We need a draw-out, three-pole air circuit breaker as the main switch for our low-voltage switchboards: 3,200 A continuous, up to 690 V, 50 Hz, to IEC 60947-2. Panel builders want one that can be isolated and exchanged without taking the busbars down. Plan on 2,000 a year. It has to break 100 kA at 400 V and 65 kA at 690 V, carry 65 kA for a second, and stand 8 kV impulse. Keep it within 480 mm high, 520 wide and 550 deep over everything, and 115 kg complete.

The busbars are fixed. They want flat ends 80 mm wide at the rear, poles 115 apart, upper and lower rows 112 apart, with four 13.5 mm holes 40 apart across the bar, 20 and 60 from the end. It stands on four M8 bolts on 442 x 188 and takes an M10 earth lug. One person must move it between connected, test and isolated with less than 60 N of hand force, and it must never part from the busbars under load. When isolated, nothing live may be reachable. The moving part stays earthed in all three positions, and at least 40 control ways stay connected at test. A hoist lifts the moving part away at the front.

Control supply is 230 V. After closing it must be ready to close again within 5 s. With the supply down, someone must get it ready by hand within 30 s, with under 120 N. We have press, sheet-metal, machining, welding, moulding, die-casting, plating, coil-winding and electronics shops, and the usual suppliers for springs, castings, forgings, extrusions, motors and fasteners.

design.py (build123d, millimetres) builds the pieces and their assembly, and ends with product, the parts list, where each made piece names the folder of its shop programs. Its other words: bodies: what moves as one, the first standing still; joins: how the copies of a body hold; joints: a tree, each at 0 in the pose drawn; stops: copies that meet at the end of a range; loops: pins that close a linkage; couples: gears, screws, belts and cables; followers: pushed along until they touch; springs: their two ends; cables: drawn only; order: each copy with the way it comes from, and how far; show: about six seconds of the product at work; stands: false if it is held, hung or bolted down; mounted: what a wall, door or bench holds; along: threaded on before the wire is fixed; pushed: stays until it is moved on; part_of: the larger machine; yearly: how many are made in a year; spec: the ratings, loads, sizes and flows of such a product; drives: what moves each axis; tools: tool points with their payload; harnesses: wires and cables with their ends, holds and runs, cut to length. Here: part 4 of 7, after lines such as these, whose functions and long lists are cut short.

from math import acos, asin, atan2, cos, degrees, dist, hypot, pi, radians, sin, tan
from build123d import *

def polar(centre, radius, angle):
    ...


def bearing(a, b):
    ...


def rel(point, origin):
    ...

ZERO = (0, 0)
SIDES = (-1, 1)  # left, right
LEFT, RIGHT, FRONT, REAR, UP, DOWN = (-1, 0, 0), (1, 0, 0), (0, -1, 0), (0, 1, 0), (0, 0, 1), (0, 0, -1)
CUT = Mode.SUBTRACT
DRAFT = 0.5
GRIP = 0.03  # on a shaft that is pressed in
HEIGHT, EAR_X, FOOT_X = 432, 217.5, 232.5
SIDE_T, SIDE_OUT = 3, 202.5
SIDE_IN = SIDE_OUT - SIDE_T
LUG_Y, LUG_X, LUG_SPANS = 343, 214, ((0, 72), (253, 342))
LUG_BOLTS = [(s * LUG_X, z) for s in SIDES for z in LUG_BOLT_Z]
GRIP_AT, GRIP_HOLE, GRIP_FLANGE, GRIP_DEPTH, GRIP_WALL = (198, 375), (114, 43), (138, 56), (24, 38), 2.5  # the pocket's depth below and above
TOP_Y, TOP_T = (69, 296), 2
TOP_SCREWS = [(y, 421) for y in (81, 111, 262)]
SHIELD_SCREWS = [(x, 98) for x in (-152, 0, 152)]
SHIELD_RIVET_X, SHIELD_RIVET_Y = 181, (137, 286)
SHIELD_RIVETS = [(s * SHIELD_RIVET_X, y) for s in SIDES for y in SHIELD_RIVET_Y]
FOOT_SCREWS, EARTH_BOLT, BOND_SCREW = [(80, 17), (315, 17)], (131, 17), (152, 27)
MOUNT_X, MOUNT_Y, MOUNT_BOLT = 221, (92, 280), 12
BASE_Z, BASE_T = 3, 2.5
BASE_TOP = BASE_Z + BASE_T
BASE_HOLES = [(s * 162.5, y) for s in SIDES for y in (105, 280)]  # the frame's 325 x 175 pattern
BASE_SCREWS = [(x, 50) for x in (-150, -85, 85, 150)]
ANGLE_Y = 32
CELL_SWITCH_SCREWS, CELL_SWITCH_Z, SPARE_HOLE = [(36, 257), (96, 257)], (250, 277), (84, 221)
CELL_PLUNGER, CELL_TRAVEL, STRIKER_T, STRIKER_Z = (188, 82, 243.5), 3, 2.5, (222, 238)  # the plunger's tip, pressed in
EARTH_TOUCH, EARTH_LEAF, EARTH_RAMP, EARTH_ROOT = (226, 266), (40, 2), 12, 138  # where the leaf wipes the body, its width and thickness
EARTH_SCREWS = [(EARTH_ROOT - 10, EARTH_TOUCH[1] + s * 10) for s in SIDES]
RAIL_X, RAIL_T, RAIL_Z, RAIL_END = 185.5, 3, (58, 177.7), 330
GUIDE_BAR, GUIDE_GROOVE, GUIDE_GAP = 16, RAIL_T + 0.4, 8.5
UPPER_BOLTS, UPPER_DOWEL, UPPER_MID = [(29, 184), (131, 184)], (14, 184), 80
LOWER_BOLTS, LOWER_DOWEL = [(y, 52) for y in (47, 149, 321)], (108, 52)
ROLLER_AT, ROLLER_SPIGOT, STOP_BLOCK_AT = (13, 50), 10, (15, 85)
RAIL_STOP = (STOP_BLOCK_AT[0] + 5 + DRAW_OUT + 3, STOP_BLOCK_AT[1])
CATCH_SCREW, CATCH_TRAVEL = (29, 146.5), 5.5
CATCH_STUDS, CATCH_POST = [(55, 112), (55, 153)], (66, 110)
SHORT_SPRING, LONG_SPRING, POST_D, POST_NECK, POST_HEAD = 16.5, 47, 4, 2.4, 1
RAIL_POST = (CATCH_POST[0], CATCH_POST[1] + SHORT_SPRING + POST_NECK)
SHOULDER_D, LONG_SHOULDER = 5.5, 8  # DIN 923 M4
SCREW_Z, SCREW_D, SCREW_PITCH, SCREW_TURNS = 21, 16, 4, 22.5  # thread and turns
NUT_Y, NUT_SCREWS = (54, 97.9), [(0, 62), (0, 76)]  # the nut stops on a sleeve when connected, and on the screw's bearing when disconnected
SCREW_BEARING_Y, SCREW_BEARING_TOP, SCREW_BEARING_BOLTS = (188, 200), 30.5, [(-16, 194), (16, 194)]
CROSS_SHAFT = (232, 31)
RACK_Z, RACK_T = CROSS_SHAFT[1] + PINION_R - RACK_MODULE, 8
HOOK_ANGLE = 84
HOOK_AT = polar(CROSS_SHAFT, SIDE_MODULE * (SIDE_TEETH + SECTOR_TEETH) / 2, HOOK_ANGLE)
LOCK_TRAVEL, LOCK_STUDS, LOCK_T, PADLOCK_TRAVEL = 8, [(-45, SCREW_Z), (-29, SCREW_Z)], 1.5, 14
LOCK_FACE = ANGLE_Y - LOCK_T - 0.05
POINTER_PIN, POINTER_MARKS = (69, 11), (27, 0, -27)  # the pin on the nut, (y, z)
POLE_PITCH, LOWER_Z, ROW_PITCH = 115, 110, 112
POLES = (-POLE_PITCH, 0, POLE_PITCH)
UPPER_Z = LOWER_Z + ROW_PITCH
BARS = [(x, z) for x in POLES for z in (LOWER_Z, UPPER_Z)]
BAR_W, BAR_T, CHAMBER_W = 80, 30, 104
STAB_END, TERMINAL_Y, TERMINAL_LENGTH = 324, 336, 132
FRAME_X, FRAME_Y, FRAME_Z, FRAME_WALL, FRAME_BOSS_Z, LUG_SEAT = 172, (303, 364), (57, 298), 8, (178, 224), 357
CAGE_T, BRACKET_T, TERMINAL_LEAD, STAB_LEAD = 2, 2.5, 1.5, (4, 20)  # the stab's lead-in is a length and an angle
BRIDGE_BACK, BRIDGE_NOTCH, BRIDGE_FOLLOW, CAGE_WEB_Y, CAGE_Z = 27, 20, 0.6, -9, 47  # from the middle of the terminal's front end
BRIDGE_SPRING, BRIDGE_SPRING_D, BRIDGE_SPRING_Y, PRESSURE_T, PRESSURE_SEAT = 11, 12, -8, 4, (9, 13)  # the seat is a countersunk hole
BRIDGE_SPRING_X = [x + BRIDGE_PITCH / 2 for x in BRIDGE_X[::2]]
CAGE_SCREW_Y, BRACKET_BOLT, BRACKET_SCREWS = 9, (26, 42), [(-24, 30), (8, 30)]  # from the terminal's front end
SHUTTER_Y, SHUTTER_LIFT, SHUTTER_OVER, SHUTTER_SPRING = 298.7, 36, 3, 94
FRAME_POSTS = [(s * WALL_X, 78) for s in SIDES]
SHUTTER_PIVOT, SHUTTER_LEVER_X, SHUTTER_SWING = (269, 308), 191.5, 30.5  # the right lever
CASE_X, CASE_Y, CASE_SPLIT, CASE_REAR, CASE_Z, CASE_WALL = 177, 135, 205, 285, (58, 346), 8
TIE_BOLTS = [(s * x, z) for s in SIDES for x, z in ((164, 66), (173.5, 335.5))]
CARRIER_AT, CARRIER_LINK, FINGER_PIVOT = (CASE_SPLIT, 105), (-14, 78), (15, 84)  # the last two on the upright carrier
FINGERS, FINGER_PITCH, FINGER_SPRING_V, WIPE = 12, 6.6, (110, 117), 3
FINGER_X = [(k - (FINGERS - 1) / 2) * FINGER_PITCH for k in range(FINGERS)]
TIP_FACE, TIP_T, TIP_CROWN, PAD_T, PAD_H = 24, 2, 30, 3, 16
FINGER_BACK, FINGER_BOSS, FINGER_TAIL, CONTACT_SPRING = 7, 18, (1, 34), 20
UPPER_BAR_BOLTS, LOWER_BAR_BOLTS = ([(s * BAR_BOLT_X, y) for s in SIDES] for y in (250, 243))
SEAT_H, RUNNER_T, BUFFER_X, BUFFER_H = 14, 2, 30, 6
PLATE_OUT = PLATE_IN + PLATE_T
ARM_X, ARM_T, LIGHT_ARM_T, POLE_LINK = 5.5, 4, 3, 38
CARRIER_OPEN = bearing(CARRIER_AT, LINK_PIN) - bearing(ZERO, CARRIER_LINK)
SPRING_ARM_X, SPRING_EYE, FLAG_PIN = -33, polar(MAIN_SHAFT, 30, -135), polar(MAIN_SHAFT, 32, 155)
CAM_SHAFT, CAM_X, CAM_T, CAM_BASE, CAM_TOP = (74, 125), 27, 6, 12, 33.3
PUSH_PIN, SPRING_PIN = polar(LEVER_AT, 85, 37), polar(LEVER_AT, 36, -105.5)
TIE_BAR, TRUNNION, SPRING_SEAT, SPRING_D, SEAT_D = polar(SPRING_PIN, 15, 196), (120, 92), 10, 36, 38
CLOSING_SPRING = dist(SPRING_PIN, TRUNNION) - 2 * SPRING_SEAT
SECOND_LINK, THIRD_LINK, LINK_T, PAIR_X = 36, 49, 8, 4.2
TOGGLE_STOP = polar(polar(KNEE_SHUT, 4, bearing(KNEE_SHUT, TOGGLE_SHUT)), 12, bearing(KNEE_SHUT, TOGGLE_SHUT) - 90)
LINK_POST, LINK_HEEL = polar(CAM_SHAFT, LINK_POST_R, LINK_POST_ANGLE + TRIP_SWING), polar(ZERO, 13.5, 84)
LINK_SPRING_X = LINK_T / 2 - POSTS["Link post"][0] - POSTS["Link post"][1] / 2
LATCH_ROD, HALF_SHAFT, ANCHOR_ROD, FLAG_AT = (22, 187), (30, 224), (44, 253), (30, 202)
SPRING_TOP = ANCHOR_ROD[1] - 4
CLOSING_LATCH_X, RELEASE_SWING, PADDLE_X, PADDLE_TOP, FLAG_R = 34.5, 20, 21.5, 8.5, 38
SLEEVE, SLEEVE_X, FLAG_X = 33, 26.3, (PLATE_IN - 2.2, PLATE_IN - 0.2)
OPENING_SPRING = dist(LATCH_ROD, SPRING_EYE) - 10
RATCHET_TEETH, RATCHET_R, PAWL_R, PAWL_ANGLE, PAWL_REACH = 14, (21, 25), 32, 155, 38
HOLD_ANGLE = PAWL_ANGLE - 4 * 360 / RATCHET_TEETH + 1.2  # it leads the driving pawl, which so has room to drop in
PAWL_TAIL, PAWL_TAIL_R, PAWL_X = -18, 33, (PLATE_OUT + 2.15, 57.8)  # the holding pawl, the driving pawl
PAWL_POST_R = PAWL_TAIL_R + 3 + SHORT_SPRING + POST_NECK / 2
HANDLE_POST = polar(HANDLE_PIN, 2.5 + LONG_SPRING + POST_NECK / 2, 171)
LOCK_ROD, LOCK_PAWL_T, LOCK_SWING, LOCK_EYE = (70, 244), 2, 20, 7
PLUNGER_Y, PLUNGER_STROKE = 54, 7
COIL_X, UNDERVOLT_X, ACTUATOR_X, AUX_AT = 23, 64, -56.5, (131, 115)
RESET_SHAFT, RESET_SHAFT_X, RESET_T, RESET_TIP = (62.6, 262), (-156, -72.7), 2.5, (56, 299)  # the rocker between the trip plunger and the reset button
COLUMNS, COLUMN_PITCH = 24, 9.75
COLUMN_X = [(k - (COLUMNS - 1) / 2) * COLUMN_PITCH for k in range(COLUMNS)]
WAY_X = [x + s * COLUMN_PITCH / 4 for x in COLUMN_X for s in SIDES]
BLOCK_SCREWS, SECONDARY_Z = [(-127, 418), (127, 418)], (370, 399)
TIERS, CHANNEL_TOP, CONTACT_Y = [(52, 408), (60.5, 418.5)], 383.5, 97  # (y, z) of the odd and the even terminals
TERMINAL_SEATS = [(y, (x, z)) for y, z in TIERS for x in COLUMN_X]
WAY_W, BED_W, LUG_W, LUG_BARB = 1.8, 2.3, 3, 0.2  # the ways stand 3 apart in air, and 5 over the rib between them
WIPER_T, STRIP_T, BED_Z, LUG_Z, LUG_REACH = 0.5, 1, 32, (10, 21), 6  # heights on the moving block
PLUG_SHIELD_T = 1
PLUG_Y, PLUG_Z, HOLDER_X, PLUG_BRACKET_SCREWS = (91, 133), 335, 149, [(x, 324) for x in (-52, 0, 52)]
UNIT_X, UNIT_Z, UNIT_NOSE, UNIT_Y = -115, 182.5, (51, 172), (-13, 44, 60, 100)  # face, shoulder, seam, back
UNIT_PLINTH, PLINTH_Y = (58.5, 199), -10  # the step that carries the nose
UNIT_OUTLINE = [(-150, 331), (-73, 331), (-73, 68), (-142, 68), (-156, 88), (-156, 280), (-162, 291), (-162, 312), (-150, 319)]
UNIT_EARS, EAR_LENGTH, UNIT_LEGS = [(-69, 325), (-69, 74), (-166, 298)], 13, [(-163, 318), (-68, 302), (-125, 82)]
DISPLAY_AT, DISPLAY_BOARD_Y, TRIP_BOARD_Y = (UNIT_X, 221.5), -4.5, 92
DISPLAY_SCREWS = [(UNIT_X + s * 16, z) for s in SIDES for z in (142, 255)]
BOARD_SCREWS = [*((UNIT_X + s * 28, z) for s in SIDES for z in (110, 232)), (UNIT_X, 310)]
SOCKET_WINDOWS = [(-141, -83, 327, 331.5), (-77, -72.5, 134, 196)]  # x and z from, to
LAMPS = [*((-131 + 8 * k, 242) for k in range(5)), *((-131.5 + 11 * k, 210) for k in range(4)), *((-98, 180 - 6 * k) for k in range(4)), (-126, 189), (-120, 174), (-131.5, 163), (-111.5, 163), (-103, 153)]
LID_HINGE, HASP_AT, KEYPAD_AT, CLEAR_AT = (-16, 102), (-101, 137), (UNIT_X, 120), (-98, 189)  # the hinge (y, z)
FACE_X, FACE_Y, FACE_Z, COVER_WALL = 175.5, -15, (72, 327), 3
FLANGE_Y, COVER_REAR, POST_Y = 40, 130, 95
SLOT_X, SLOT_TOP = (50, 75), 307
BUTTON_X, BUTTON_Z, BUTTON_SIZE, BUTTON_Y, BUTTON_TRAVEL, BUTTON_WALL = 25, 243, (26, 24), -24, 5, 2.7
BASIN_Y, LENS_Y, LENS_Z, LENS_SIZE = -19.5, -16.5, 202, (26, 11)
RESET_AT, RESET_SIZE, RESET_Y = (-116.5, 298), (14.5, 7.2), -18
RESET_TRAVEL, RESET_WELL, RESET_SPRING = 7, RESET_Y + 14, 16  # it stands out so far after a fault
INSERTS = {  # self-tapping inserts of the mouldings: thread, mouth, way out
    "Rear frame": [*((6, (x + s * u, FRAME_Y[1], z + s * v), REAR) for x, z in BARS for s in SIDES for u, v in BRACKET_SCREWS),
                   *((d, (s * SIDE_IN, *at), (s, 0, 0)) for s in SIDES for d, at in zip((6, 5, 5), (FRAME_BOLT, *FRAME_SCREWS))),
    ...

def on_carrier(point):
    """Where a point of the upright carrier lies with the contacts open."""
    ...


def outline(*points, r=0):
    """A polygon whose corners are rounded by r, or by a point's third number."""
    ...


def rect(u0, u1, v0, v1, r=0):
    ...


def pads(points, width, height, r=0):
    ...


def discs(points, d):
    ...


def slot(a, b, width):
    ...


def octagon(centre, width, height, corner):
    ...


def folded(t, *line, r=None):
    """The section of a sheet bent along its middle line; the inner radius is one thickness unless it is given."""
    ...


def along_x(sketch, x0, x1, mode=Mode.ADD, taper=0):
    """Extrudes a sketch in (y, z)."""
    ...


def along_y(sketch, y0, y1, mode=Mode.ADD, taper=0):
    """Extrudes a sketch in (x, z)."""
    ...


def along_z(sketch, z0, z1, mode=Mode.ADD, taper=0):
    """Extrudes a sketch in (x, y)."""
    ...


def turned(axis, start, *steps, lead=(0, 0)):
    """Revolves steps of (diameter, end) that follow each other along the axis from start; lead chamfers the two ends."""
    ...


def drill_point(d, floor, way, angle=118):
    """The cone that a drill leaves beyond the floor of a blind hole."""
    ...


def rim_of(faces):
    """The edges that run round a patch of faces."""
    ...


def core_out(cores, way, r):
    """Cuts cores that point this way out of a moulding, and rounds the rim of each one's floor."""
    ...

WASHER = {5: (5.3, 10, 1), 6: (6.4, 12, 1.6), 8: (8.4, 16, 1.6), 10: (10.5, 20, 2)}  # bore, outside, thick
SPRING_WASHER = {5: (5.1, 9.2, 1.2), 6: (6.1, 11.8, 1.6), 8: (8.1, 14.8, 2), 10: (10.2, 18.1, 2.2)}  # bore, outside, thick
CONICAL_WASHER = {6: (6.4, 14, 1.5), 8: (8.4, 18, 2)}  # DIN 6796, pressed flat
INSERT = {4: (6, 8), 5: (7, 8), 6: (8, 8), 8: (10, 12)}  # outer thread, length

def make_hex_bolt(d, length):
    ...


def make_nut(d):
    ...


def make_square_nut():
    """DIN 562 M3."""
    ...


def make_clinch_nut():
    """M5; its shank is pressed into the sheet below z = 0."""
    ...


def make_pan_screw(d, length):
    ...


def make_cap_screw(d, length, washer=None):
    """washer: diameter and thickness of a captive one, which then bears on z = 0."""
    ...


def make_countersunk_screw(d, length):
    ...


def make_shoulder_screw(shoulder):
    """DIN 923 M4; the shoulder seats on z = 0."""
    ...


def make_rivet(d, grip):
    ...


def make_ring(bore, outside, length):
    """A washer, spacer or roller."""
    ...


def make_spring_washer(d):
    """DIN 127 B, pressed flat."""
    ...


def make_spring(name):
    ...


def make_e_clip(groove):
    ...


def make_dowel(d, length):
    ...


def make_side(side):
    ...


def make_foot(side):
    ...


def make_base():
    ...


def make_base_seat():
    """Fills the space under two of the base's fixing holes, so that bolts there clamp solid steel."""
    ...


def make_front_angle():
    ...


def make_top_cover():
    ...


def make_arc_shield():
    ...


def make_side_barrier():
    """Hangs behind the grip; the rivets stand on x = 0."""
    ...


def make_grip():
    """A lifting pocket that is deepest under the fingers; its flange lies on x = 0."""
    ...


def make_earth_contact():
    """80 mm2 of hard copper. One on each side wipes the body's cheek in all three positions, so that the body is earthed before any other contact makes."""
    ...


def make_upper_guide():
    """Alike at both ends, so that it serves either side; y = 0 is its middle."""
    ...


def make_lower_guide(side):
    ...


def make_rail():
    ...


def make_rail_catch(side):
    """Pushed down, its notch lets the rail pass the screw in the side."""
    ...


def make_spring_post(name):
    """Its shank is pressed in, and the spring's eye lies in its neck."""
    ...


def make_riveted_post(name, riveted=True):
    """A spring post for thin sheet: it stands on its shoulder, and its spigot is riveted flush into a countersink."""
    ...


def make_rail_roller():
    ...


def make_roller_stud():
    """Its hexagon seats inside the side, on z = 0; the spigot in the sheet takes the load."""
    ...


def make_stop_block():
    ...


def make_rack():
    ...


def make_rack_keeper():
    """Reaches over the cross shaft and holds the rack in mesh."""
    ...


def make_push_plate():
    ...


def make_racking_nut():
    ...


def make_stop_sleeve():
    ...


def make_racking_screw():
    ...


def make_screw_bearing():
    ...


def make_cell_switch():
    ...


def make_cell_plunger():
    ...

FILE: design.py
def make_plug_shield():
    """Keeps the gas of the arc chutes off the contact strips."""
    with BuildPart() as p:
        along_y(rect(-120, 120, 318, PLUG_Z + BED_Z - 1, 2) - discs(PLUG_BRACKET_SCREWS, 4.5), -PLUG_SHIELD_T, 0)
    return p.part


def make_secondary_plug():
    """The moving secondary block; y = 0 is its middle."""
    front = (PLUG_Y[0] - PLUG_Y[1]) / 2
    back, floor, lugs = -front - 2 * STRIP_T, front + 2.8, [(x, z) for x in COLUMN_X for z in LUG_Z]
    with BuildPart() as p:
        along_y(rect(-120, 120, 0, BED_Z + 2), back, front, taper=DRAFT)
        along_y(rect(-133, 133, 0, 4), 12, -12, taper=DRAFT)
        along_y(pads([(x, BED_Z + 2) for x in WAY_X], BED_W, 4), back, front, CUT, taper=-DRAFT)  # a bed for each contact strip
        rib = (COLUMN_PITCH / 2 - BED_W) / 2
        nose = along_z(outline((-rib, back), (rib, back), (0.3, back + 2.7), (-0.3, back + 2.7)), BED_Z - 2, BED_Z + 2, Mode.PRIVATE)
        nose &= along_y(rect(-2, 2, BED_Z - 1.8, BED_Z + 2), back, back + 3, Mode.PRIVATE, 2)
        with GridLocations(COLUMN_PITCH / 2, 0, 2 * COLUMNS + 1, 1):  # the ribs' pointed ends lead the wipers into their beds
            add(nose)
        for low, top in ((2.2, 14.7), (16.3, BED_Z - 2)):  # the end chambers are wider, and leave an even wall
            z = (low + top) / 2
            along_y(pads([(x, z) for x in COLUMN_X[1:-1]], 8.3, top - low, 1.2) + pads([(s * (COLUMN_X[-1] + 0.8), z) for s in SIDES], 9.9, top - low, 1.2), back, floor, CUT, taper=DRAFT)
        along_y(discs(lugs, 6), front, front + 0.6, CUT)
        along_y(pads(lugs, LUG_W - 2 * GRIP, STRIP_T - GRIP), front, floor, CUT)
    return p.part


def make_contact_strip(row):
    """Pushed into the moving block from behind: its upper leg is the contact track, its lower one ends in a solder lug."""
    half, x, z = (PLUG_Y[1] - PLUG_Y[0]) / 2, SIDES[row] * COLUMN_PITCH / 4, LUG_Z[row]
    web, tip, track, w, lug = half - STRIP_T / 2, -half - LUG_REACH, BED_Z + STRIP_T / 2, WAY_W / 2, LUG_W / 2
    with BuildPart() as p:
        along_x(folded(STRIP_T, (1.5 - half, track), (web, track), (web, z), (half - 4, z)), x - w, x + w)
        along_z(outline((x - w, half - 4), (x + w, half - 4), (lug, half - 10), (lug, tip, 1), (-lug, tip, 1), (-lug, half - 10)) - discs([(0, tip + 2)], 1.2), z - STRIP_T / 2, z + STRIP_T / 2)
        along_z(outline((-lug, 1 - half), (lug, 1 - half), (lug + LUG_BARB, 2 - half), (-lug - LUG_BARB, 2 - half)), z - STRIP_T / 2, z + STRIP_T / 2)  # barbs bite into the block's wall
    return p.part


def make_plug_holder():
    """Clamps one end of the moving block and guides it into the fixed one; the screw stands at its origin."""
    with BuildPart() as p:
        along_z(rect(-28.7, 11, -18, 18, 1), 0, 12, taper=DRAFT)
        along_z(rect(-13, 10, -17, 17, 2), 12, 35, taper=DRAFT)
        fillet(p.faces().filter_by(Plane.XY).sort_by(Axis.Z)[1].inner_wires()[0].edges(), 0.6)
        core_out(along_z(rect(-10.8, 7.8, -14.8, 14.8, 1.2), 35, 12, Mode.PRIVATE, DRAFT), DOWN, 0.8)
        core_out(along_z(rect(-26.2, 8.5, -15.5, 15.5, 1.2), 0, 9.5, Mode.PRIVATE, DRAFT), UP, 0.8)
        along_z(discs([ZERO], 13), 9.5, 0, taper=DRAFT)
        along_z(discs([ZERO], 9), 12, 4, CUT, taper=DRAFT)
        along_z(rect(-29, -26, -12.1, 12.1) + discs([ZERO], 4.5), 0, 4, CUT)
    return p.part

def make_secondary_base():
    """The fixed secondary block. Each column's chamber is open below, and two bridges in it hold the terminals' nuts."""
    (low, top), back, wall = SECONDARY_Z, TOP_Y[0], TOP_Y[0] - 3
    pockets = [outline(*corners, r=0.4) for s in SIDES for corners in (((-4.8, s * 12.5), (4.8, s * 12.5), (0, s * 1.6)), ((s * 6.2, -12.5), (s * 6.2, 12.5), (s * 0.8, 0)))]
    with BuildPart() as p:
        along_z(rect(-120, 120, 46, CASE_Y), low, CHANNEL_TOP + 2.5, taper=DRAFT)
        along_x(outline((46, low), (back, low), (back, 431), (wall, 431), (wall - 0.3, top), (49, top), (46.2, 389)), -118.3, 118.3)
        fin = along_z(rect(-0.8, 0.8, 49, wall + 1), top, 428.5, Mode.PRIVATE, DRAFT) - along_x(outline((48, 417.5), (61, 429.5), (48, 429.5)), -1, 1, Mode.PRIVATE)
        with GridLocations(COLUMN_PITCH, 0, COLUMNS + 1, 1):
            add(fin)
        chamber = along_z(pads([(0, 57.3)], COLUMN_PITCH - 1.6, 16.8), top, low, Mode.PRIVATE, -DRAFT) - along_x(outline((48, 387), (50.9, top), (48, top)), -5, 5, Mode.PRIVATE)
        with GridLocations(COLUMN_PITCH, 0, COLUMNS, 1):
            add(chamber, mode=CUT)
        along_z(pads([(x, 98) for x in WAY_X], WAY_W + 0.6, 69), low, CHANNEL_TOP, CUT, taper=DRAFT)  # a channel for each wiper
        for y, z in TIERS:
            along_x(rect(y, y + 4.4, z - 4.3, z + 3), -117, 117)
            along_z(pads([(x, y + 2.2) for x in COLUMN_X], 5.7, 2), z - 2.8, z + 3, CUT)
            along_y(pads([(x, z + 2) for x in COLUMN_X], 3.2, 7.2, 1.5), y, y + 4.4, CUT)
        for s in SIDES:  # the ears, and the ends with their cross-braced pockets
            end = (s * 126, (low + top) / 2)
            along_y(outline(*[(s * x, z) for x, z in ((118, top - 1), (134, top - 1), (134, 408), (137, 411), (137, 427), (120, 431), (118, 431))]), wall, back)
            along_y(pads([end], 16, top - low), back, 46, taper=DRAFT)
            along_z(rect(s * 118, s * 133.7, 46, back + 0.2), low, CHANNEL_TOP + 3.4, taper=DRAFT)
            core_out(along_z(rect(s * 118.6, s * 131.7, 55, wall + 0.6, 1.2), low, top - 2.3, Mode.PRIVATE, DRAFT), UP, 0.6)
            for pocket in pockets:
                along_y(Pos(*end) * pocket, 46, 53, CUT, taper=DRAFT)
        along_y(discs(BLOCK_SCREWS, 5.5), wall, back, CUT)
    return p.part


def make_wiper(row):
    """A terminal's pad and the spring that wipes the contact strip, from the test position to the connected one."""
    (face, z), x, t, bow = TIERS[row], SIDES[row] * COLUMN_PITCH / 4, WIPER_T, 27
    y, roof = face - t / 2, CHANNEL_TOP - t / 2
    tip = (CONTACT_Y, PLUG_Z + BED_Z + STRIP_T + 3 * t - 2.5 * t / cos(radians(bow)))
    with BuildPart() as p:
        along_x(folded(t, (y, z - 3), (y, roof), polar(tip, (roof - tip[1]) / sin(radians(bow)), 180 - bow), tip, polar(tip, 9, bow), r=2 * t), x - WAY_W / 2, x + WAY_W / 2)
        along_y(pads([(0, z)], COLUMN_PITCH / 2 + WAY_W, 7) - discs([(0, z)], 3.2), face - t, face)
    return p.part


def make_terminal_hood():
    """Covers the secondary terminals; each wire leaves through its own hole."""
    back, low = TOP_Y[0] - 3, SECONDARY_Z[1]
    with BuildPart() as p:
        along_y(rect(-119.8, 119.8, low, HEIGHT), back, 34, taper=DRAFT)
        along_x(outline((34, 412), (56, HEIGHT), (34, HEIGHT)), -120, 120, CUT)
        along_y(outline((-133, 405), (133, 405), (137, 411), (137, 427), (120, 431), (-120, 431), (-137, 427), (-137, 411)), back - 3, back)
        add(along_y(rect(-118.3, 118.3, low - 1, 429.3), back, 36, Mode.PRIVATE, DRAFT) - along_x(outline((36, 408), (60, 430), (36, 430)), -120, 120, Mode.PRIVATE), mode=CUT)
        slope = along_x(outline((33, 407.6), (58, 430.3), (58, 433), (33, 433)), -6, 6, Mode.PRIVATE)
        for half, columns in ((4.2, COLUMN_X[1:-1]), (5.1, [s * (COLUMN_X[-1] + 0.9) for s in SIDES])):  # two bays to a column; the end ones are wider
            bays = [along_y(outline((-half, sill, 3), (half, sill, 3), (half, top), (-half, top)), 33, end, Mode.PRIVATE, DRAFT) & slope
                    for sill, top, end in ((410.4, 420.6, 48), (421.7, 440, 58))]
            with Locations(*[(x, 0) for x in columns]):
                add(bays, mode=CUT)
        along_y(discs([(x, z) for x in COLUMN_X for z in (417.3, 426.3)], 5), 34, back - 4, CUT)
        along_y(discs(BLOCK_SCREWS, 5.5), 60, back, CUT)
    return p.part


# ---------------------------------------------------------------- Trip unit
def unit_shell(end):
    """One half of the housing, from the seam to its end face."""
    seam = UNIT_Y[2]
    way = 1 if end > seam else -1
    with BuildSketch() as room:
        add(outline(*UNIT_OUTLINE))
        offset(amount=-2.5, kind=Kind.INTERSECTION)
        fillet(room.vertices(), 1.5)
    along_y(outline(*UNIT_OUTLINE, r=2), seam, end, taper=DRAFT)
    for ear in UNIT_EARS:
        inward = 180 if ear[0] > UNIT_X else 0
        along_y(slot(ear, polar(ear, 4.5, inward), 9), seam, seam + way * EAR_LENGTH, taper=DRAFT)
        along_y(discs([polar(ear, 7, inward)], 5.4), seam, seam + way * (EAR_LENGTH - 1), CUT, taper=DRAFT)
    core_out(along_y(room.sketch, seam, end - way * 2.5, Mode.PRIVATE, DRAFT), (0, way, 0), 0.8)


def make_trip_unit_front():
    face, shoulder, seam, _ = UNIT_Y
    with BuildPart() as p:
        unit_shell(shoulder)
        for (w, h), root, end, r in ((UNIT_PLINTH, shoulder, PLINTH_Y, 2.5), (UNIT_NOSE, PLINTH_Y, face, 1)):
            along_y(pads([(UNIT_X, UNIT_Z)], w, h, r), root, end, taper=1)
            core_out(along_y(pads([(UNIT_X, UNIT_Z)], w - 4, h - 4, r), root + 2.5, end + 2, Mode.PRIVATE, 1), FRONT, 0.6)
        along_y(discs(DISPLAY_SCREWS, 6), face + 2, DISPLAY_BOARD_Y, taper=DRAFT)
        along_y(discs(DISPLAY_SCREWS, 2.3), face + 1.5, DISPLAY_BOARD_Y, CUT)
        along_y(pads([DISPLAY_AT], 41.4, 17.4) + discs(LAMPS, 1.8) + discs([CLEAR_AT], 8.9) + pads([KEYPAD_AT], 23.4, 3), face, face + 2, CUT)
        along_y(pads([(RESET_AT[0], 296)], 17, 27, 1), shoulder, shoulder + 2.5, CUT)
        along_y(pads([(-138, 312), (-88, 312)], 8.5, 9.5), shoulder, shoulder + 1, CUT)
        for s in SIDES:
            along_x(slot(LID_HINGE, polar(LID_HINGE, 2.5, 0), 4.4) - discs([LID_HINGE], 2), UNIT_X + s * 22.3, UNIT_X + s * 25)
        along_x(rect(face - 7, face + 1, HASP_AT[1] - 3, HASP_AT[1] + 3, 1) - discs([(face - 5.6, HASP_AT[1])], 1.2), HASP_AT[0] - 1, HASP_AT[0] + 1)
        along_y(discs(UNIT_EARS, 4), seam - EAR_LENGTH, seam, CUT, taper=DRAFT)
    return p.part


def make_trip_unit_back():
    _, _, seam, back = UNIT_Y
    with BuildPart() as p:
        unit_shell(back)
        for leg, mouth in zip(UNIT_LEGS, (seam, seam, back - 6)):  # the legs bridge the main shaft
            along_y(discs([leg], 15), mouth, back - 2.5, taper=DRAFT)
            along_y(discs([leg], 10.6), mouth, back - 5, CUT, taper=DRAFT)
        along_y(discs(UNIT_LEGS, 11), back - 2.5, CASE_Y, taper=DRAFT)
        along_y(discs(UNIT_LEGS, 6.2), CASE_Y, back - 5, CUT, taper=DRAFT)
        along_y(discs(BOARD_SCREWS, 6.4), back - 2.5, TRIP_BOARD_Y, taper=DRAFT)
        along_y(discs(BOARD_SCREWS, 2.4), TRIP_BOARD_Y, back - 2, CUT, taper=DRAFT)
        y, z = RESET_SHAFT  # the front half shuts the reset shaft into these notches
        along_x(outline((seam, z - 2.7), (y + 2.6, z - 2.55, 2), (y + 2.6, z + 2.55, 2), (seam, z + 2.7)), RESET_SHAFT_X[0] - 1, RESET_SHAFT_X[1], CUT)
        along_y(discs(UNIT_EARS, 2.9), seam, seam + 12, CUT, taper=DRAFT)
        for window in SOCKET_WINDOWS:
            along_y(rect(*window), seam, TRIP_BOARD_Y, CUT, taper=DRAFT)
    return p.part


def make_board(width, height, centre, screws):
    with BuildPart() as p:
        along_z(pads([ZERO], width, height, 2) - discs([rel(point, centre) for point in screws], 3.2), 0, 1.6)
    return p.part


def make_display():
    def at(u, v):
        return (u + v * tan(radians(8)), v)

    with BuildSketch() as digit:
        add([slot(at(-1.5, v), at(1.5, v), 0.9) for v in (-5, 0, 5)])
        add([slot(at(s * 2.5, t * 0.9), at(s * 2.5, t * 4.1), 0.9) for s in SIDES for t in SIDES])
        add(discs([at(4.2, -5)], 1.1))
    with BuildPart() as p:
        along_z(pads([ZERO], 41, 17), 0, 8)
        for k in range(4):
            along_z(Pos(10 * (k - 1.5), 0) * digit.sketch, 7.6, 8, CUT)
    return p.part


def make_keypad():
    with BuildPart() as p:
        along_z(pads([ZERO], 23, 2.5), UNIT_Y[0] - DISPLAY_BOARD_Y, 0)  # its pin header
        along_z(pads([ZERO], 40, 23, 1), 0, 0.6)
        along_z(pads([(9.8 * (k - 1.5), s * 5.5) for k in range(4) for s in SIDES], 8.4, 8.4, 1), 0.6, 1.2)
    return p.part


def make_clear_switch():
    with BuildPart() as p:
        along_z(pads([ZERO], 6, 6), 0, 3.5)
        along_z(discs([ZERO], 3.6), 1, 3.5, CUT)
    return p.part


def make_clear_key():
    """The key that clears the lamps."""
    with BuildPart() as p:
        turned(Axis.Z, 1.25, (3.5, 5.5), (8.5, DISPLAY_BOARD_Y - UNIT_Y[0] + 0.4))
    return p.part


def make_key_lid():
    """Its hinge is the x axis; the heel below it stops the lid level."""
    depth, hasp = UNIT_Y[0] - LID_HINGE[0], rel(HASP_AT, (UNIT_X, LID_HINGE[1]))
    with BuildPart() as p:
        along_y(rect(-22, 22, -3, 44, 1), -2, -0.5)
        along_y(rect(-22, 22, 5, 44, 1), -0.5, depth, taper=1)
        along_y(rect(-20.7, 20.7, 0, 42.7), depth, -0.5, CUT, taper=1)
        for s in SIDES:
            along_x(discs([ZERO], 4.4), s * 22, s * 14.5)
            along_x(discs([ZERO], 2), s * 22, s * 16, CUT)
            drill_point(2, (s * 16, 0, 0), (-s, 0, 0))
        along_y(pads([hasp], 2.6, 8), -2, 0, CUT)
    return p.part


# ---------------------------------------------------------------- Front cover
def crown(inset):
    """Side view of the raised panel, which bulges between a crease at the top and a step near the bottom."""
    with BuildSketch() as s:
        with BuildLine():
            ThreePointArc((inset - 20, 310), (inset - 24, 200), (inset - 21.7, 123.5))
            Polyline((inset - 21.7, 123.5), (inset - 22.7, 122), (inset - 19.8, 70), (0, 70), (0, 330), (inset - 16, 330), (inset - 20, 310))
        make_face()
    return along_x(s.sketch, -70, 180, Mode.PRIVATE)


def raised_panel():
    with BuildPart(mode=Mode.PRIVATE) as p:
        along_y(outline((-60, 73, 12), (175, 73, 4), (175, 324, 4), (-60, 324, 12)), FACE_Y + 2.5, -26, taper=8)
        add(crown(0), mode=Mode.INTERSECT)
        fillet(rim_of([face for face in p.faces() if face.normal_at().Y < -0.5]), 1.2)
    return p.part


def make_front_cover():
    def skirt(inset):
        x, ear, low, step, top = FACE_X + 1 - inset, 187 - inset, CASE_Z[0] - 1 + inset, 279 + inset, 368 - inset
        return outline((-x, low), (x, low), (x, step), (ear, step), (ear, top), (-ear, top), (-ear, step), (-x, step))

    def sink(sketch, depth):
        add(along_y(sketch, -30, FACE_Y, Mode.PRIVATE) - crown(depth), mode=CUT)

    (low, top), (s0, s1), (w, h), wall = FACE_Z, SLOT_X, BUTTON_SIZE, COVER_WALL
    inner, sill, grow = FACE_Y + wall, low + wall + 0.5, (COVER_REAR - FLANGE_Y) * tan(radians(DRAFT))
    buttons, lenses = [(s * BUTTON_X, BUTTON_Z) for s in SIDES], [(s * BUTTON_X, LENS_Z) for s in SIDES]
    well = BUTTON_Y + 10 + BUTTON_TRAVEL
    with BuildPart() as p:
        along_y(rect(-FACE_X - 0.5, FACE_X + 0.5, low - 0.5, top + 0.5, 3.5), FLANGE_Y, FACE_Y, taper=DRAFT)
        fillet(p.edges().group_by(Axis.Y)[0], 2.8)
        along_y(skirt(-grow), COVER_REAR, FLANGE_Y, taper=DRAFT)
        add(raised_panel())
        along_y(skirt(wall - 2 * grow), COVER_REAR, FLANGE_Y + wall, CUT, taper=2 * DRAFT)
        core_out(along_y(rect(wall - FACE_X - 1, FACE_X + 1 - wall, low - 1 + wall, top + 1 - wall, 2.5), FLANGE_Y + wall, inner, Mode.PRIVATE, 2 * DRAFT), FRONT, 0.8)
        add(along_y(outline((-57, 76, 9), (172, 76, 3), (172, 321, 3), (-57, 321, 9)), inner, -26, Mode.PRIVATE, taper=8) & crown(3.5), mode=CUT)
        # the walls of the handle's slot
        add(along_y(outline((s0 - 2.8, low + 2), (s1 + 2.8, low + 2), (s1 + 2.8, SLOT_TOP + 2.8, 9), (s0 - 2.8, SLOT_TOP + 2.8, 9)), -26, -1, Mode.PRIVATE, DRAFT) & crown(2))
        along_y(rect(s1 + 0.3, s1 + 2.4, low + 1, SLOT_TOP - 6), -1, 22, taper=DRAFT)
        # the basin with its crowned button pad and the trough for the flags' windows
        along_y(rect(-52, s1, 175, 269.5, 12.5), -21.5, LENS_Y, taper=40)
        along_y(rect(-44, s1, LENS_Z - 10.5, LENS_Z + 10.5, 10), LENS_Y, LENS_Y + 2.5, taper=40)
        along_y(rect(-50.5, s1 - 5, 176.5, 268, 11), -24.5, BASIN_Y, CUT, taper=40)
        fillet(rim_of([face for face in p.faces(Select.LAST) if -0.7 < face.normal_at().Y < -0.6]), 2)
        along_y(rect(-42.5, s1 - 12, LENS_Z - 9, LENS_Z + 9, 8.5), BASIN_Y, LENS_Y, CUT, taper=40)
        fillet(rim_of([face for face in p.faces(Select.LAST) if -0.7 < face.normal_at().Y < -0.6]), 2)
        along_x(discs([(BASIN_Y + 142, 244)], 290) & rect(-30, BASIN_Y, 200, 258), -41, s0)
        hollow = outline((-38, 222), (s0 - wall, 222), (s0 - wall, 255.5), (13, 255.5), (7, 249.5), (-7, 249.5), (-13, 255.5), (-38, 255.5))
        add(along_y(hollow, LENS_Y, -21, Mode.PRIVATE, 1) & along_x(discs([(LENS_Y + 142, 244)], 290), -41, s0, Mode.PRIVATE), mode=CUT)
        along_y(outline((-12, 258), (-6, 252), (6, 252), (12, 258)), -30, BASIN_Y, CUT)
        # the sunk field at the right, and the beds of two labels
        sink(rect(s1 - 1, 180, 124, 264.5) + rect(s1 - 1, 180, 266.5, 269), 1.2)
        sink(rect(94, 155, 130, 242), 1.6)
        sink(rect(-50, 46, 92, 104), 0.4)
        # the handle's slot
        for end in (-30, 0):
            along_y(outline((s0, sill), (s1, sill), (s1, SLOT_TOP - 5, 4), (s1 - 5, SLOT_TOP, 4), (s0 + 5, SLOT_TOP, 4), (s0, SLOT_TOP - 5, 4)), FACE_Y + 1.5, end, CUT, taper=-DRAFT)
        along_y(rect(s0 - 0.3, s1 + 0.3, low, sill + 1), FACE_Y, -30, CUT, taper=-DRAFT)
        # the trip unit's window
        along_y(pads([(UNIT_X, UNIT_Z)], UNIT_NOSE[0] + 12, UNIT_NOSE[1] + 14, 7), FACE_Y, FACE_Y + 1, CUT, taper=75)
        along_y(pads([(UNIT_X, UNIT_Z)], UNIT_NOSE[0] + 1.5, UNIT_NOSE[1] + 1.5, 1), FACE_Y, inner, CUT)
        # wells of the three buttons, and the flags' windows
        for at in buttons:
            along_y(octagon(at, w + 5, h + 5, 4), BASIN_Y - 0.5, well + 2.5, taper=DRAFT)
            along_y(discs([at], 10), well, well + 7, taper=DRAFT)
            along_y(octagon(at, w + 0.9, h + 0.9, 3), -30, well, CUT, taper=DRAFT)
        along_y(discs(buttons, 5.4), well, well + 7, CUT, taper=DRAFT)
        for end in (FACE_Y - 1.5, RESET_WELL + 2):
            along_y(pads([RESET_AT], RESET_SIZE[0] + 4.5, RESET_SIZE[1] + 4, 2.5), FACE_Y, end, taper=DRAFT)
        along_y(pads([RESET_AT], RESET_SIZE[0] + 0.7, RESET_SIZE[1] + 0.7, 1), FACE_Y - 1.5, RESET_WELL, CUT, taper=DRAFT)
        along_y(discs([RESET_AT], 5.3), RESET_WELL, RESET_WELL + 2, CUT)
        along_y(pads(lenses, *LENS_SIZE, LENS_SIZE[1] / 2 - 0.1), LENS_Y, inner, CUT)
        along_z(outline((-162, 80, 3), (162, 80, 3), (163, COVER_REAR), (-163, COVER_REAR)), 360, 370, CUT)  # for the moving secondary block
        along_z(outline((-70, 76, 3), (-45, 76, 3), (-44, COVER_REAR), (-71, COVER_REAR)), 55, 62, CUT)  # for the interlock's foot
        # tubes for the upper screws
        along_y(discs(TIE_BOLTS[1::2], 15), FLANGE_Y + 1, POST_Y, taper=DRAFT)
        along_y(discs(TIE_BOLTS[1::2], 11.4), FLANGE_Y, POST_Y - wall, CUT, taper=DRAFT)
        for s, (x, z) in zip(SIDES, TIE_BOLTS[::2]):  # the lower screws lie in recessed corners
            along_y(outline((x - s * 8, z + 8, 8), (s * FACE_X, z + 8), (s * FACE_X, CASE_Z[0]), (x - s * 8, CASE_Z[0])), FLANGE_Y + 1, POST_Y, taper=DRAFT)
            along_y(rect(x - s * 5.4, x + s * 20, z - 20, z + 5.4, 5), FLANGE_Y, POST_Y - wall, CUT, taper=DRAFT)
        along_y(discs(TIE_BOLTS, 5.5), POST_Y - wall, POST_Y, CUT)
    return p.part


def make_push_button():
    """Its face is y = 0; the stem reaches the paddle."""
    (w, h), clip, end = BUTTON_SIZE, 17 + BUTTON_TRAVEL, HALF_SHAFT[0] - 14.2 - BUTTON_Y
    with BuildPart() as p:
        along_y(octagon(ZERO, w, h, 3), 10, 0, taper=DRAFT)
        fillet(p.edges().group_by(Axis.Y)[0], 0.8)
        along_y(octagon(ZERO, w - 3.4, h - 3.4, 2), 10, BUTTON_WALL, CUT, taper=DRAFT)
        along_y(pads([ZERO], w - 5, h - 5, 3), 0, 0.5, CUT, taper=60)
        along_y(discs([ZERO], 5.2), BUTTON_WALL, 10, taper=DRAFT)
        turned(Axis.Y, 10, (5, clip), (4, clip + 0.75), (5, end))
        quarters = pads([(s * 2.7, t * 2.7) for s in SIDES for t in SIDES], 4.1, 4.1)  # they leave a cross
        along_y(quarters, 10, BUTTON_WALL, CUT, taper=DRAFT)
        along_y(quarters, 10, end, CUT)
    return p.part


def make_reset_button():
    """A light spring draws it in against the reset arm, which pushes it out when the trip plunger fires."""
    clip = RESET_WELL + 2 + RESET_SPRING - RESET_Y
    with BuildPart() as p:
        along_y(pads([ZERO], *RESET_SIZE, 1), 13, 0, taper=DRAFT)
        along_y(pads([ZERO], 8, 8), 13, 4, CUT, taper=DRAFT)
        along_y(discs([ZERO], 5.2), 4, 13, taper=DRAFT)
        turned(Axis.Y, 13, (5, clip - 0.03), (4, clip + 0.72), (5, RESET_TIP[0] - 4 - RESET_Y))
    return p.part


def make_lens():
    w, h = LENS_SIZE
    with BuildPart() as p:
        along_y(pads([ZERO], w - 0.06, h - 0.06, h / 2 - 0.1), 0, 2.5)
    return p.part


# ---------------------------------------------------------------- Places
SOLE = MOUNT_BOLT - SIDE_T - WASHER[8][2]  # the mounting bolts reach so far below the feet
DATUM = Pos(0, 0, SOLE)


def raised(x, y, z):
    """A point that is measured from the feet, as it lies above the bolts' tips."""
    return (x, y, z + SOLE)


def x_seat(x, at, way=1):
    """At x and the point (y, z), with the piece's z axis toward +x or -x."""
    return Plane((x, *at), x_dir=REAR, z_dir=(way, 0, 0)).location


def y_seat(y, at, way=-1):
    """At y and the point (x, z), with the piece's z axis toward the front or the rear."""
    return Plane((at[0], y, at[1]), x_dir=RIGHT, z_dir=(0, way, 0)).location


def z_seat(z, at, way=1):
    return Plane((*at, z), x_dir=RIGHT, z_dir=(0, 0, way)).location


def both(x, points, way=1):
    """Seats on the left, then on the right, that look outward (1) or inward (-1)."""
    return [x_seat(s * x, at, s * way) for s in SIDES for at in points]


def pivot(x, at, angle=0):
    return Pos(x, *at) * Rot(angle, 0, 0)


def aimed(a, b):
    return Plane(a, z_dir=Vector(b) - Vector(a)).location


def span(x, start, way, length):
    """Both ends of a spring that lies in the plane x."""
    return (x, *start), (x, *polar(start, length, way))


def placed(piece, places):
    return [DATUM * place * piece for place in places]


CLOSING_WAY, OPENING_WAY, RESET_WAY = bearing(SPRING_PIN, TRUNNION), bearing(LATCH_ROD, SPRING_EYE), bearing(LINK_POST, TOGGLE_STOP)
SPRINGS = {
    "Closing spring": [span(0, polar(SPRING_PIN, SPRING_SEAT, CLOSING_WAY), CLOSING_WAY, CLOSING_SPRING)],
    "Opening spring": [span(SPRING_ARM_X, polar(LATCH_ROD, 5, OPENING_WAY), OPENING_WAY, OPENING_SPRING)],
    "Link spring": [span(LINK_SPRING_X, polar(LINK_POST, POST_NECK / 2, RESET_WAY), RESET_WAY, dist(LINK_POST, TOGGLE_STOP) - POST_NECK / 2 - 4)],
    "Contact spring": [span(x + u, on_carrier((FINGER_BACK - CONTACT_SPRING, FINGER_SPRING_V[k % 2])), CARRIER_OPEN, CONTACT_SPRING) for x in POLES for k, u in enumerate(FINGER_X)],
    "Bridge spring": [span(x + u, (TERMINAL_Y + BRIDGE_SPRING_Y, z + s * BRIDGE_BACK), s * 90, BRIDGE_SPRING) for x, z in BARS for s in (1, -1) for u in BRIDGE_SPRING_X],
    "Blocking spring": [span(0, (LOCK_ROD[0] - SHORT_SPRING / 2, LOCK_ROD[1] + LOCK_EYE), 0, SHORT_SPRING)],
    "Latch spring": [span(PAIR_X + 1.5, (ANCHOR_ROD[0], SPRING_TOP), -90, LONG_SPRING)],
    "Long spring": [span(x, (ANCHOR_ROD[0], SPRING_TOP), -90, LONG_SPRING) for x in (CLOSING_LATCH_X, FLAG_X[0] - 0.5)],
    "Handle spring": [span(PLATE_OUT + 2.9, polar(HANDLE_POST, POST_NECK / 2, -9), -9, LONG_SPRING)],
    "Short spring": [*(span(s * (RAIL_X + 8), polar(RAIL_POST, POST_NECK / 2, -90), -90, SHORT_SPRING) for s in SIDES),
                     *(span(s * PADDLE_X, (ANCHOR_ROD[0], SPRING_TOP), -90, SHORT_SPRING) for s in SIDES),
                     *(span(x - s / 2, polar(CAM_SHAFT, PAWL_POST_R - POST_NECK / 2, a + PAWL_TAIL), a + PAWL_TAIL + 180, SHORT_SPRING) for s, x, a in zip(SIDES, PAWL_X, (HOLD_ANGLE, PAWL_ANGLE)))],
    "Shutter spring": [span(x, (SHUTTER_Y - 3.15, z + SHOULDER_D / 2), 90, SHUTTER_SPRING) for x, z in FRAME_POSTS],
    "Lock spring": [span(x, (ANGLE_Y - LONG_SHOULDER, z), 0, LOCK_FACE - WASHER[6][2] - ANGLE_Y + LONG_SHOULDER) for x, z in LOCK_STUDS],
    "Button spring": [span(s * BUTTON_X, (BUTTON_Y + 10 + BUTTON_TRAVEL, BUTTON_Z), 180, 10 - BUTTON_WALL + BUTTON_TRAVEL) for s in SIDES],
    "Reset spring": [span(RESET_AT[0], (RESET_WELL + 2, RESET_AT[1]), 0, RESET_SPRING)],
}
COILS = {  # wire, outside, working coils, free length
    "Closing spring": (6, SPRING_D, 6.75, 89), "Opening spring": (2, 13, 22, 63), "Link spring": (0.9, 7, 36, 43), "Contact spring": (1.2, 6.6, 9, 23), "Long spring": (0.8, 5, 40, 38),
    "Handle spring": (0.6, 5.6, 45, 36.5), "Short spring": (0.5, 4, 16, 14), "Shutter spring": (0.6, 5, 75, 52), "Button spring": (0.8, 11, 4, 18), "Reset spring": (0.5, 7, 7, 20),
    "Lock spring": (0.7, 8, 2.5, 9.5), "Blocking spring": (0.3, 4, 18, 12), "Latch spring": (0.9, 5, 34, 36),
    "Bridge spring": (1.8, BRIDGE_SPRING_D, 3, 16),  # 160 N on two fingers: 40 N at each contact
}
DISPLAY_BOARD, TRIP_BOARD = (44, 160, (UNIT_X, UNIT_Z), DISPLAY_SCREWS), (68, 216, (UNIT_X, 208), BOARD_SCREWS)

if __name__ == "__main__":
    def springs(name):
        return placed(make_spring(name), [aimed(a, b) for a, b in SPRINGS[name]])

    def washers(d, places):
        return placed(make_ring(*WASHER[d]), places)

    def spring_washers(d, places):
        return placed(make_spring_washer(d), [place * Pos(0, 0, WASHER[d][2]) for place in places])

    def on_washers(d, places):
        """Seats on a plain washer and a spring washer."""
        return [place * Pos(0, 0, WASHER[d][2] + SPRING_WASHER[d][2]) for place in places]

    def inserts(d):
        return placed(make_ring(d, *INSERT[d]), [Plane(at, z_dir=-Vector(out)).location for rows in INSERTS.values() for size, at, out in rows if size == d])

    bars = [Pos(x, TERMINAL_Y, z) for x, z in BARS]
    rows = [bar * Rot(0, turn, 0) for bar in bars for turn in (0, 180)]  # above and below each terminal
    bracket_seats = [row * y_seat(FRAME_Y[1] - TERMINAL_Y + BRACKET_T, at, 1) for row in rows for at in BRACKET_SCREWS]
    terminal_seats = [row * z_seat(BAR_T / 2 + BRACKET_T, BRACKET_BOLT) for row in rows]
    carriers = [pivot(x, CARRIER_AT, CARRIER_OPEN) for x in POLES]
    fingers = [carrier * Pos(x, 0, 0) for carrier in carriers for x in FINGER_X]
    tips = [finger * Pos(0, TIP_FACE, UPPER_Z - CARRIER_AT[1]) for finger in fingers]
    lower_seats, upper_seats = ([z_seat(z + BAR_T / 2, (x + u, y)) for x in POLES for u, y in bolts] for z, bolts in ((LOWER_Z, LOWER_BAR_BOLTS), (UPPER_Z + RUNNER_T, UPPER_BAR_BOLTS)))
    leaf_seats = both(SIDE_IN - EARTH_LEAF[1], EARTH_SCREWS, -1)
    cross = pivot(0, CROSS_SHAFT, HOOK_ANGLE - 90)
    foot_x, cheek_x, arm_out, pair_out = SIDE_OUT + SIDE_T, CASE_X + 3, ARM_X + ARM_T, PAIR_X + 3
    side_seats, lug_seats = both(SIDE_OUT, [*LOWER_BOLTS, *UPPER_BOLTS, HOOK_AT, STOP_BLOCK_AT]), [y_seat(LUG_Y, at) for at in LUG_BOLTS]
    earth_seats, shutter_seats = [x_seat(-foot_x - k * WASHER[10][2], EARTH_BOLT, -1) for k in range(2)], both(SIDE_OUT, [SHUTTER_PIVOT])
    releases = [(x, PLUNGER_Y) for x in (-COIL_X, COIL_X, UNDERVOLT_X, ACTUATOR_X)]

    assembly = Compound(children=[
        DATUM * make_base(),  # Base-1
        *placed(make_base_seat(), [Pos(x, 0, 0) for x, _ in BASE_HOLES[::2]]),  # Base seat
        DATUM * make_front_angle(),  # Front angle-1
        *washers(5, [z_seat(BASE_TOP, at) for at in BASE_SCREWS]),  # Base washer
        *placed(make_pan_screw(5, 6), [z_seat(BASE_TOP + 1, at) for at in BASE_SCREWS]),  # Base screw
        DATUM * make_side(-1),  # Left side-1
        DATUM * make_side(1),  # Right side-1
        DATUM * make_foot(-1),  # Left foot-1
        DATUM * make_foot(1),  # Right foot-1
        *washers(5, both(foot_x, FOOT_SCREWS)),  # Foot washer
        *spring_washers(5, both(foot_x, FOOT_SCREWS)),  # Foot lock washer
        *placed(make_hex_bolt(5, 16), on_washers(5, both(foot_x, FOOT_SCREWS))),  # Foot screw
        *placed(make_clinch_nut(), both(SIDE_IN - BASE_T, FOOT_SCREWS, -1)),  # Foot nut
        *placed(make_pan_screw(4, 8), both(SIDE_OUT, [BOND_SCREW])),  # Bonding screw
        DATUM * x_seat(BASE_T - SIDE_IN, EARTH_BOLT) * make_cap_screw(10, 35),  # Earth bolt-1
        *washers(10, earth_seats),  # Earth washer
        *spring_washers(10, earth_seats[1:]),  # Earth lock washer
        *placed(make_nut(10), on_washers(10, earth_seats[1:])),  # Earth nut
        *placed(make_earth_contact(), [Pos(0, 0, 2 * EARTH_TOUCH[1]) * Rot(0, 180, 0), Pos(0, 0, 0)]),  # Earth contact
        *placed(make_ring(*CONICAL_WASHER[6]), leaf_seats),  # Earth contact washer
        *placed(make_hex_bolt(6, 8), [seat * Pos(0, 0, CONICAL_WASHER[6][2]) for seat in leaf_seats]),  # Earth contact screw
        *washers(8, [z_seat(SIDE_T, (s * MOUNT_X, y)) for s in SIDES for y in MOUNT_Y]),  # Mounting washer
        *placed(make_hex_bolt(8, MOUNT_BOLT), [z_seat(SIDE_T + WASHER[8][2], (s * MOUNT_X, y)) for s in SIDES for y in MOUNT_Y]),  # Mounting bolt
        *placed(make_grip(), [Pos(s * SIDE_OUT, *GRIP_AT) * Rot(0, 0, 90 - 90 * s) for s in SIDES]),  # Grip
        DATUM * make_top_cover(),  # Top cover-1
        *washers(5, both(SIDE_OUT, TOP_SCREWS)),  # Top washer
        *spring_washers(5, both(SIDE_OUT, TOP_SCREWS)),  # Top lock washer
        *placed(make_hex_bolt(5, 10), on_washers(5, both(SIDE_OUT, TOP_SCREWS))),  # Top screw
        *placed(make_clinch_nut(), both(SIDE_IN - TOP_T, TOP_SCREWS, -1)),  # Top nut
        DATUM * Pos(0, 0, HEIGHT - TOP_T) * make_arc_shield(),  # Arc shield-1

        *placed(make_pan_screw(4, 8), [z_seat(HEIGHT, at) for at in SHIELD_SCREWS]),  # Shield screw
        *placed(make_nut(4), [z_seat(HEIGHT - TOP_T - 2, at, -1) for at in SHIELD_SCREWS]),  # Shield nut
        *placed(make_side_barrier(), [Pos(s * SHIELD_RIVET_X, sum(SHIELD_RIVET_Y) / 2, HEIGHT - TOP_T - 2) * Rot(0, 0, 90 - 90 * s) for s in SIDES]),  # Side barrier
        *placed(make_rivet(3, 6), [z_seat(HEIGHT, at) for at in SHIELD_RIVETS]),  # Shield rivet
        DATUM * make_secondary_base(),  # Secondary base-1
        *placed(make_wiper(0), [Pos(x, 0, 0) for x in COLUMN_X]),  # Front wiper
        *placed(make_wiper(1), [Pos(x, 0, 0) for x in COLUMN_X]),  # Rear wiper
        *placed(make_square_nut(), [y_seat(y + 1.2, at, 1) for y, at in TERMINAL_SEATS]),  # Secondary nut
        *placed(make_pan_screw(3, 5), [y_seat(y - WIPER_T, at) for y, at in TERMINAL_SEATS]),  # Secondary screw
        DATUM * make_terminal_hood(),  # Terminal hood-1
        *placed(make_pan_screw(5, 12), [y_seat(TOP_Y[0] - 6, at) for at in BLOCK_SCREWS]),  # Block screw
        *placed(make_clinch_nut(), [y_seat(TOP_Y[0] + TOP_T, at, 1) for at in BLOCK_SCREWS]),  # Block nut
        DATUM * make_cell_switch(),  # Position switch-1
        DATUM * Pos(*CELL_PLUNGER) * make_cell_plunger(),  # Position switch plunger-1
        *placed(make_pan_screw(4, 12), [x_seat(SIDE_IN - 9, at, -1) for at in CELL_SWITCH_SCREWS]),  # Position switch screw
        *placed(make_upper_guide(), [Pos(0, UPPER_MID, 0) * Rot(0, 0, 90 - 90 * s) for s in SIDES]),  # Upper guide
        DATUM * make_lower_guide(-1),  # Left lower guide-1
        DATUM * make_lower_guide(1),  # Right lower guide-1
        *placed(make_ring(6.4, 12, GUIDE_GAP), both(SIDE_IN, LOWER_BOLTS, -1)),  # Guide spacer
        *washers(6, side_seats),  # Side washer
        *spring_washers(6, side_seats),  # Side lock washer
        *placed(make_hex_bolt(6, 25), on_washers(6, both(SIDE_OUT, LOWER_BOLTS))),  # Guide bolt
        *placed(make_hex_bolt(6, 20), on_washers(6, both(SIDE_OUT, UPPER_BOLTS))),  # Upper guide bolt
        *placed(make_dowel(8, 16), both(SIDE_OUT, [LOWER_DOWEL, UPPER_DOWEL], -1)),  # Guide dowel
        *placed(make_roller_stud(), both(SIDE_IN, [ROLLER_AT], -1)),  # Roller stud
        *placed(make_ring(6.4, 18, WASHER[6][2]), both(SIDE_OUT, [ROLLER_AT])),  # Roller washer
        *spring_washers(6, both(SIDE_OUT, [ROLLER_AT])),  # Roller lock washer
        *placed(make_hex_bolt(6, 10), on_washers(6, both(SIDE_OUT, [ROLLER_AT]))),  # Roller bolt
        *placed(make_rail_roller(), both(RAIL_X + RAIL_T / 2, [ROLLER_AT])),  # Rail roller
        *placed(make_e_clip(6), both(SIDE_IN - 16.72, [ROLLER_AT], -1)),  # Roller clip
        *placed(make_stop_block(), both(SIDE_IN, [STOP_BLOCK_AT], -1)),  # Stop block
        *placed(make_hex_bolt(6, 16), on_washers(6, both(SIDE_OUT, [STOP_BLOCK_AT]))),  # Stop bolt
        *placed(make_rail(), [Pos(x, 0, 0) for x in (-RAIL_X - RAIL_T, RAIL_X)]),  # Rail
        *placed(make_dowel(6, 6), both(RAIL_X, [RAIL_STOP])),  # Rail stop pin
        DATUM * make_rail_catch(-1),  # Left catch-1
        DATUM * make_rail_catch(1),  # Right catch-1
        *placed(make_shoulder_screw(2.3), both(RAIL_X, CATCH_STUDS, -1)),  # Catch stud
        *placed(make_spring_post("Rail post"), both(RAIL_X, [RAIL_POST])),  # Rail post
        *placed(make_riveted_post("Catch post"), both(RAIL_X - 2.15, [CATCH_POST])),  # Catch post
        *washers(5, both(SIDE_OUT, [CATCH_SCREW])),  # Catch washer
        *spring_washers(5, both(SIDE_OUT, [CATCH_SCREW])),  # Catch lock washer
        *placed(make_hex_bolt(5, 12), on_washers(5, both(SIDE_OUT, [CATCH_SCREW]))),  # Catch screw
        DATUM * Pos(0, 0, SCREW_Z) * make_racking_screw(),  # Racking screw-1
        DATUM * y_seat(ANGLE_Y + SIDE_T + 0.05, (0, SCREW_Z), 1) * make_stop_sleeve(),  # Stop sleeve-1
        DATUM * y_seat(SCREW_BEARING_Y[1] + 0.12, (0, SCREW_Z), 1) * make_e_clip(8),  # Screw clip-1
        DATUM * make_screw_bearing(),  # Screw bearing-1
        *placed(make_cap_screw(5, 30), [z_seat(SCREW_BEARING_TOP, at) for at in SCREW_BEARING_BOLTS]),  # Screw bearing bolt
        *placed(make_clinch_nut(), [z_seat(BASE_Z, at, -1) for at in SCREW_BEARING_BOLTS]),  # Base nut
        DATUM * make_racking_nut(),  # Racking nut-1
        DATUM * x_seat(8, POINTER_PIN) * make_dowel(5, 20),  # Pointer pin-1
        DATUM * make_push_plate(),  # Push plate-1
        DATUM * make_rack(),  # Rack-1
        *placed(make_countersunk_screw(5, 20), [z_seat(RACK_Z + RACK_T, at) for at in NUT_SCREWS]),  # Rack screw
        DATUM * make_rack_keeper(),  # Rack keeper-1
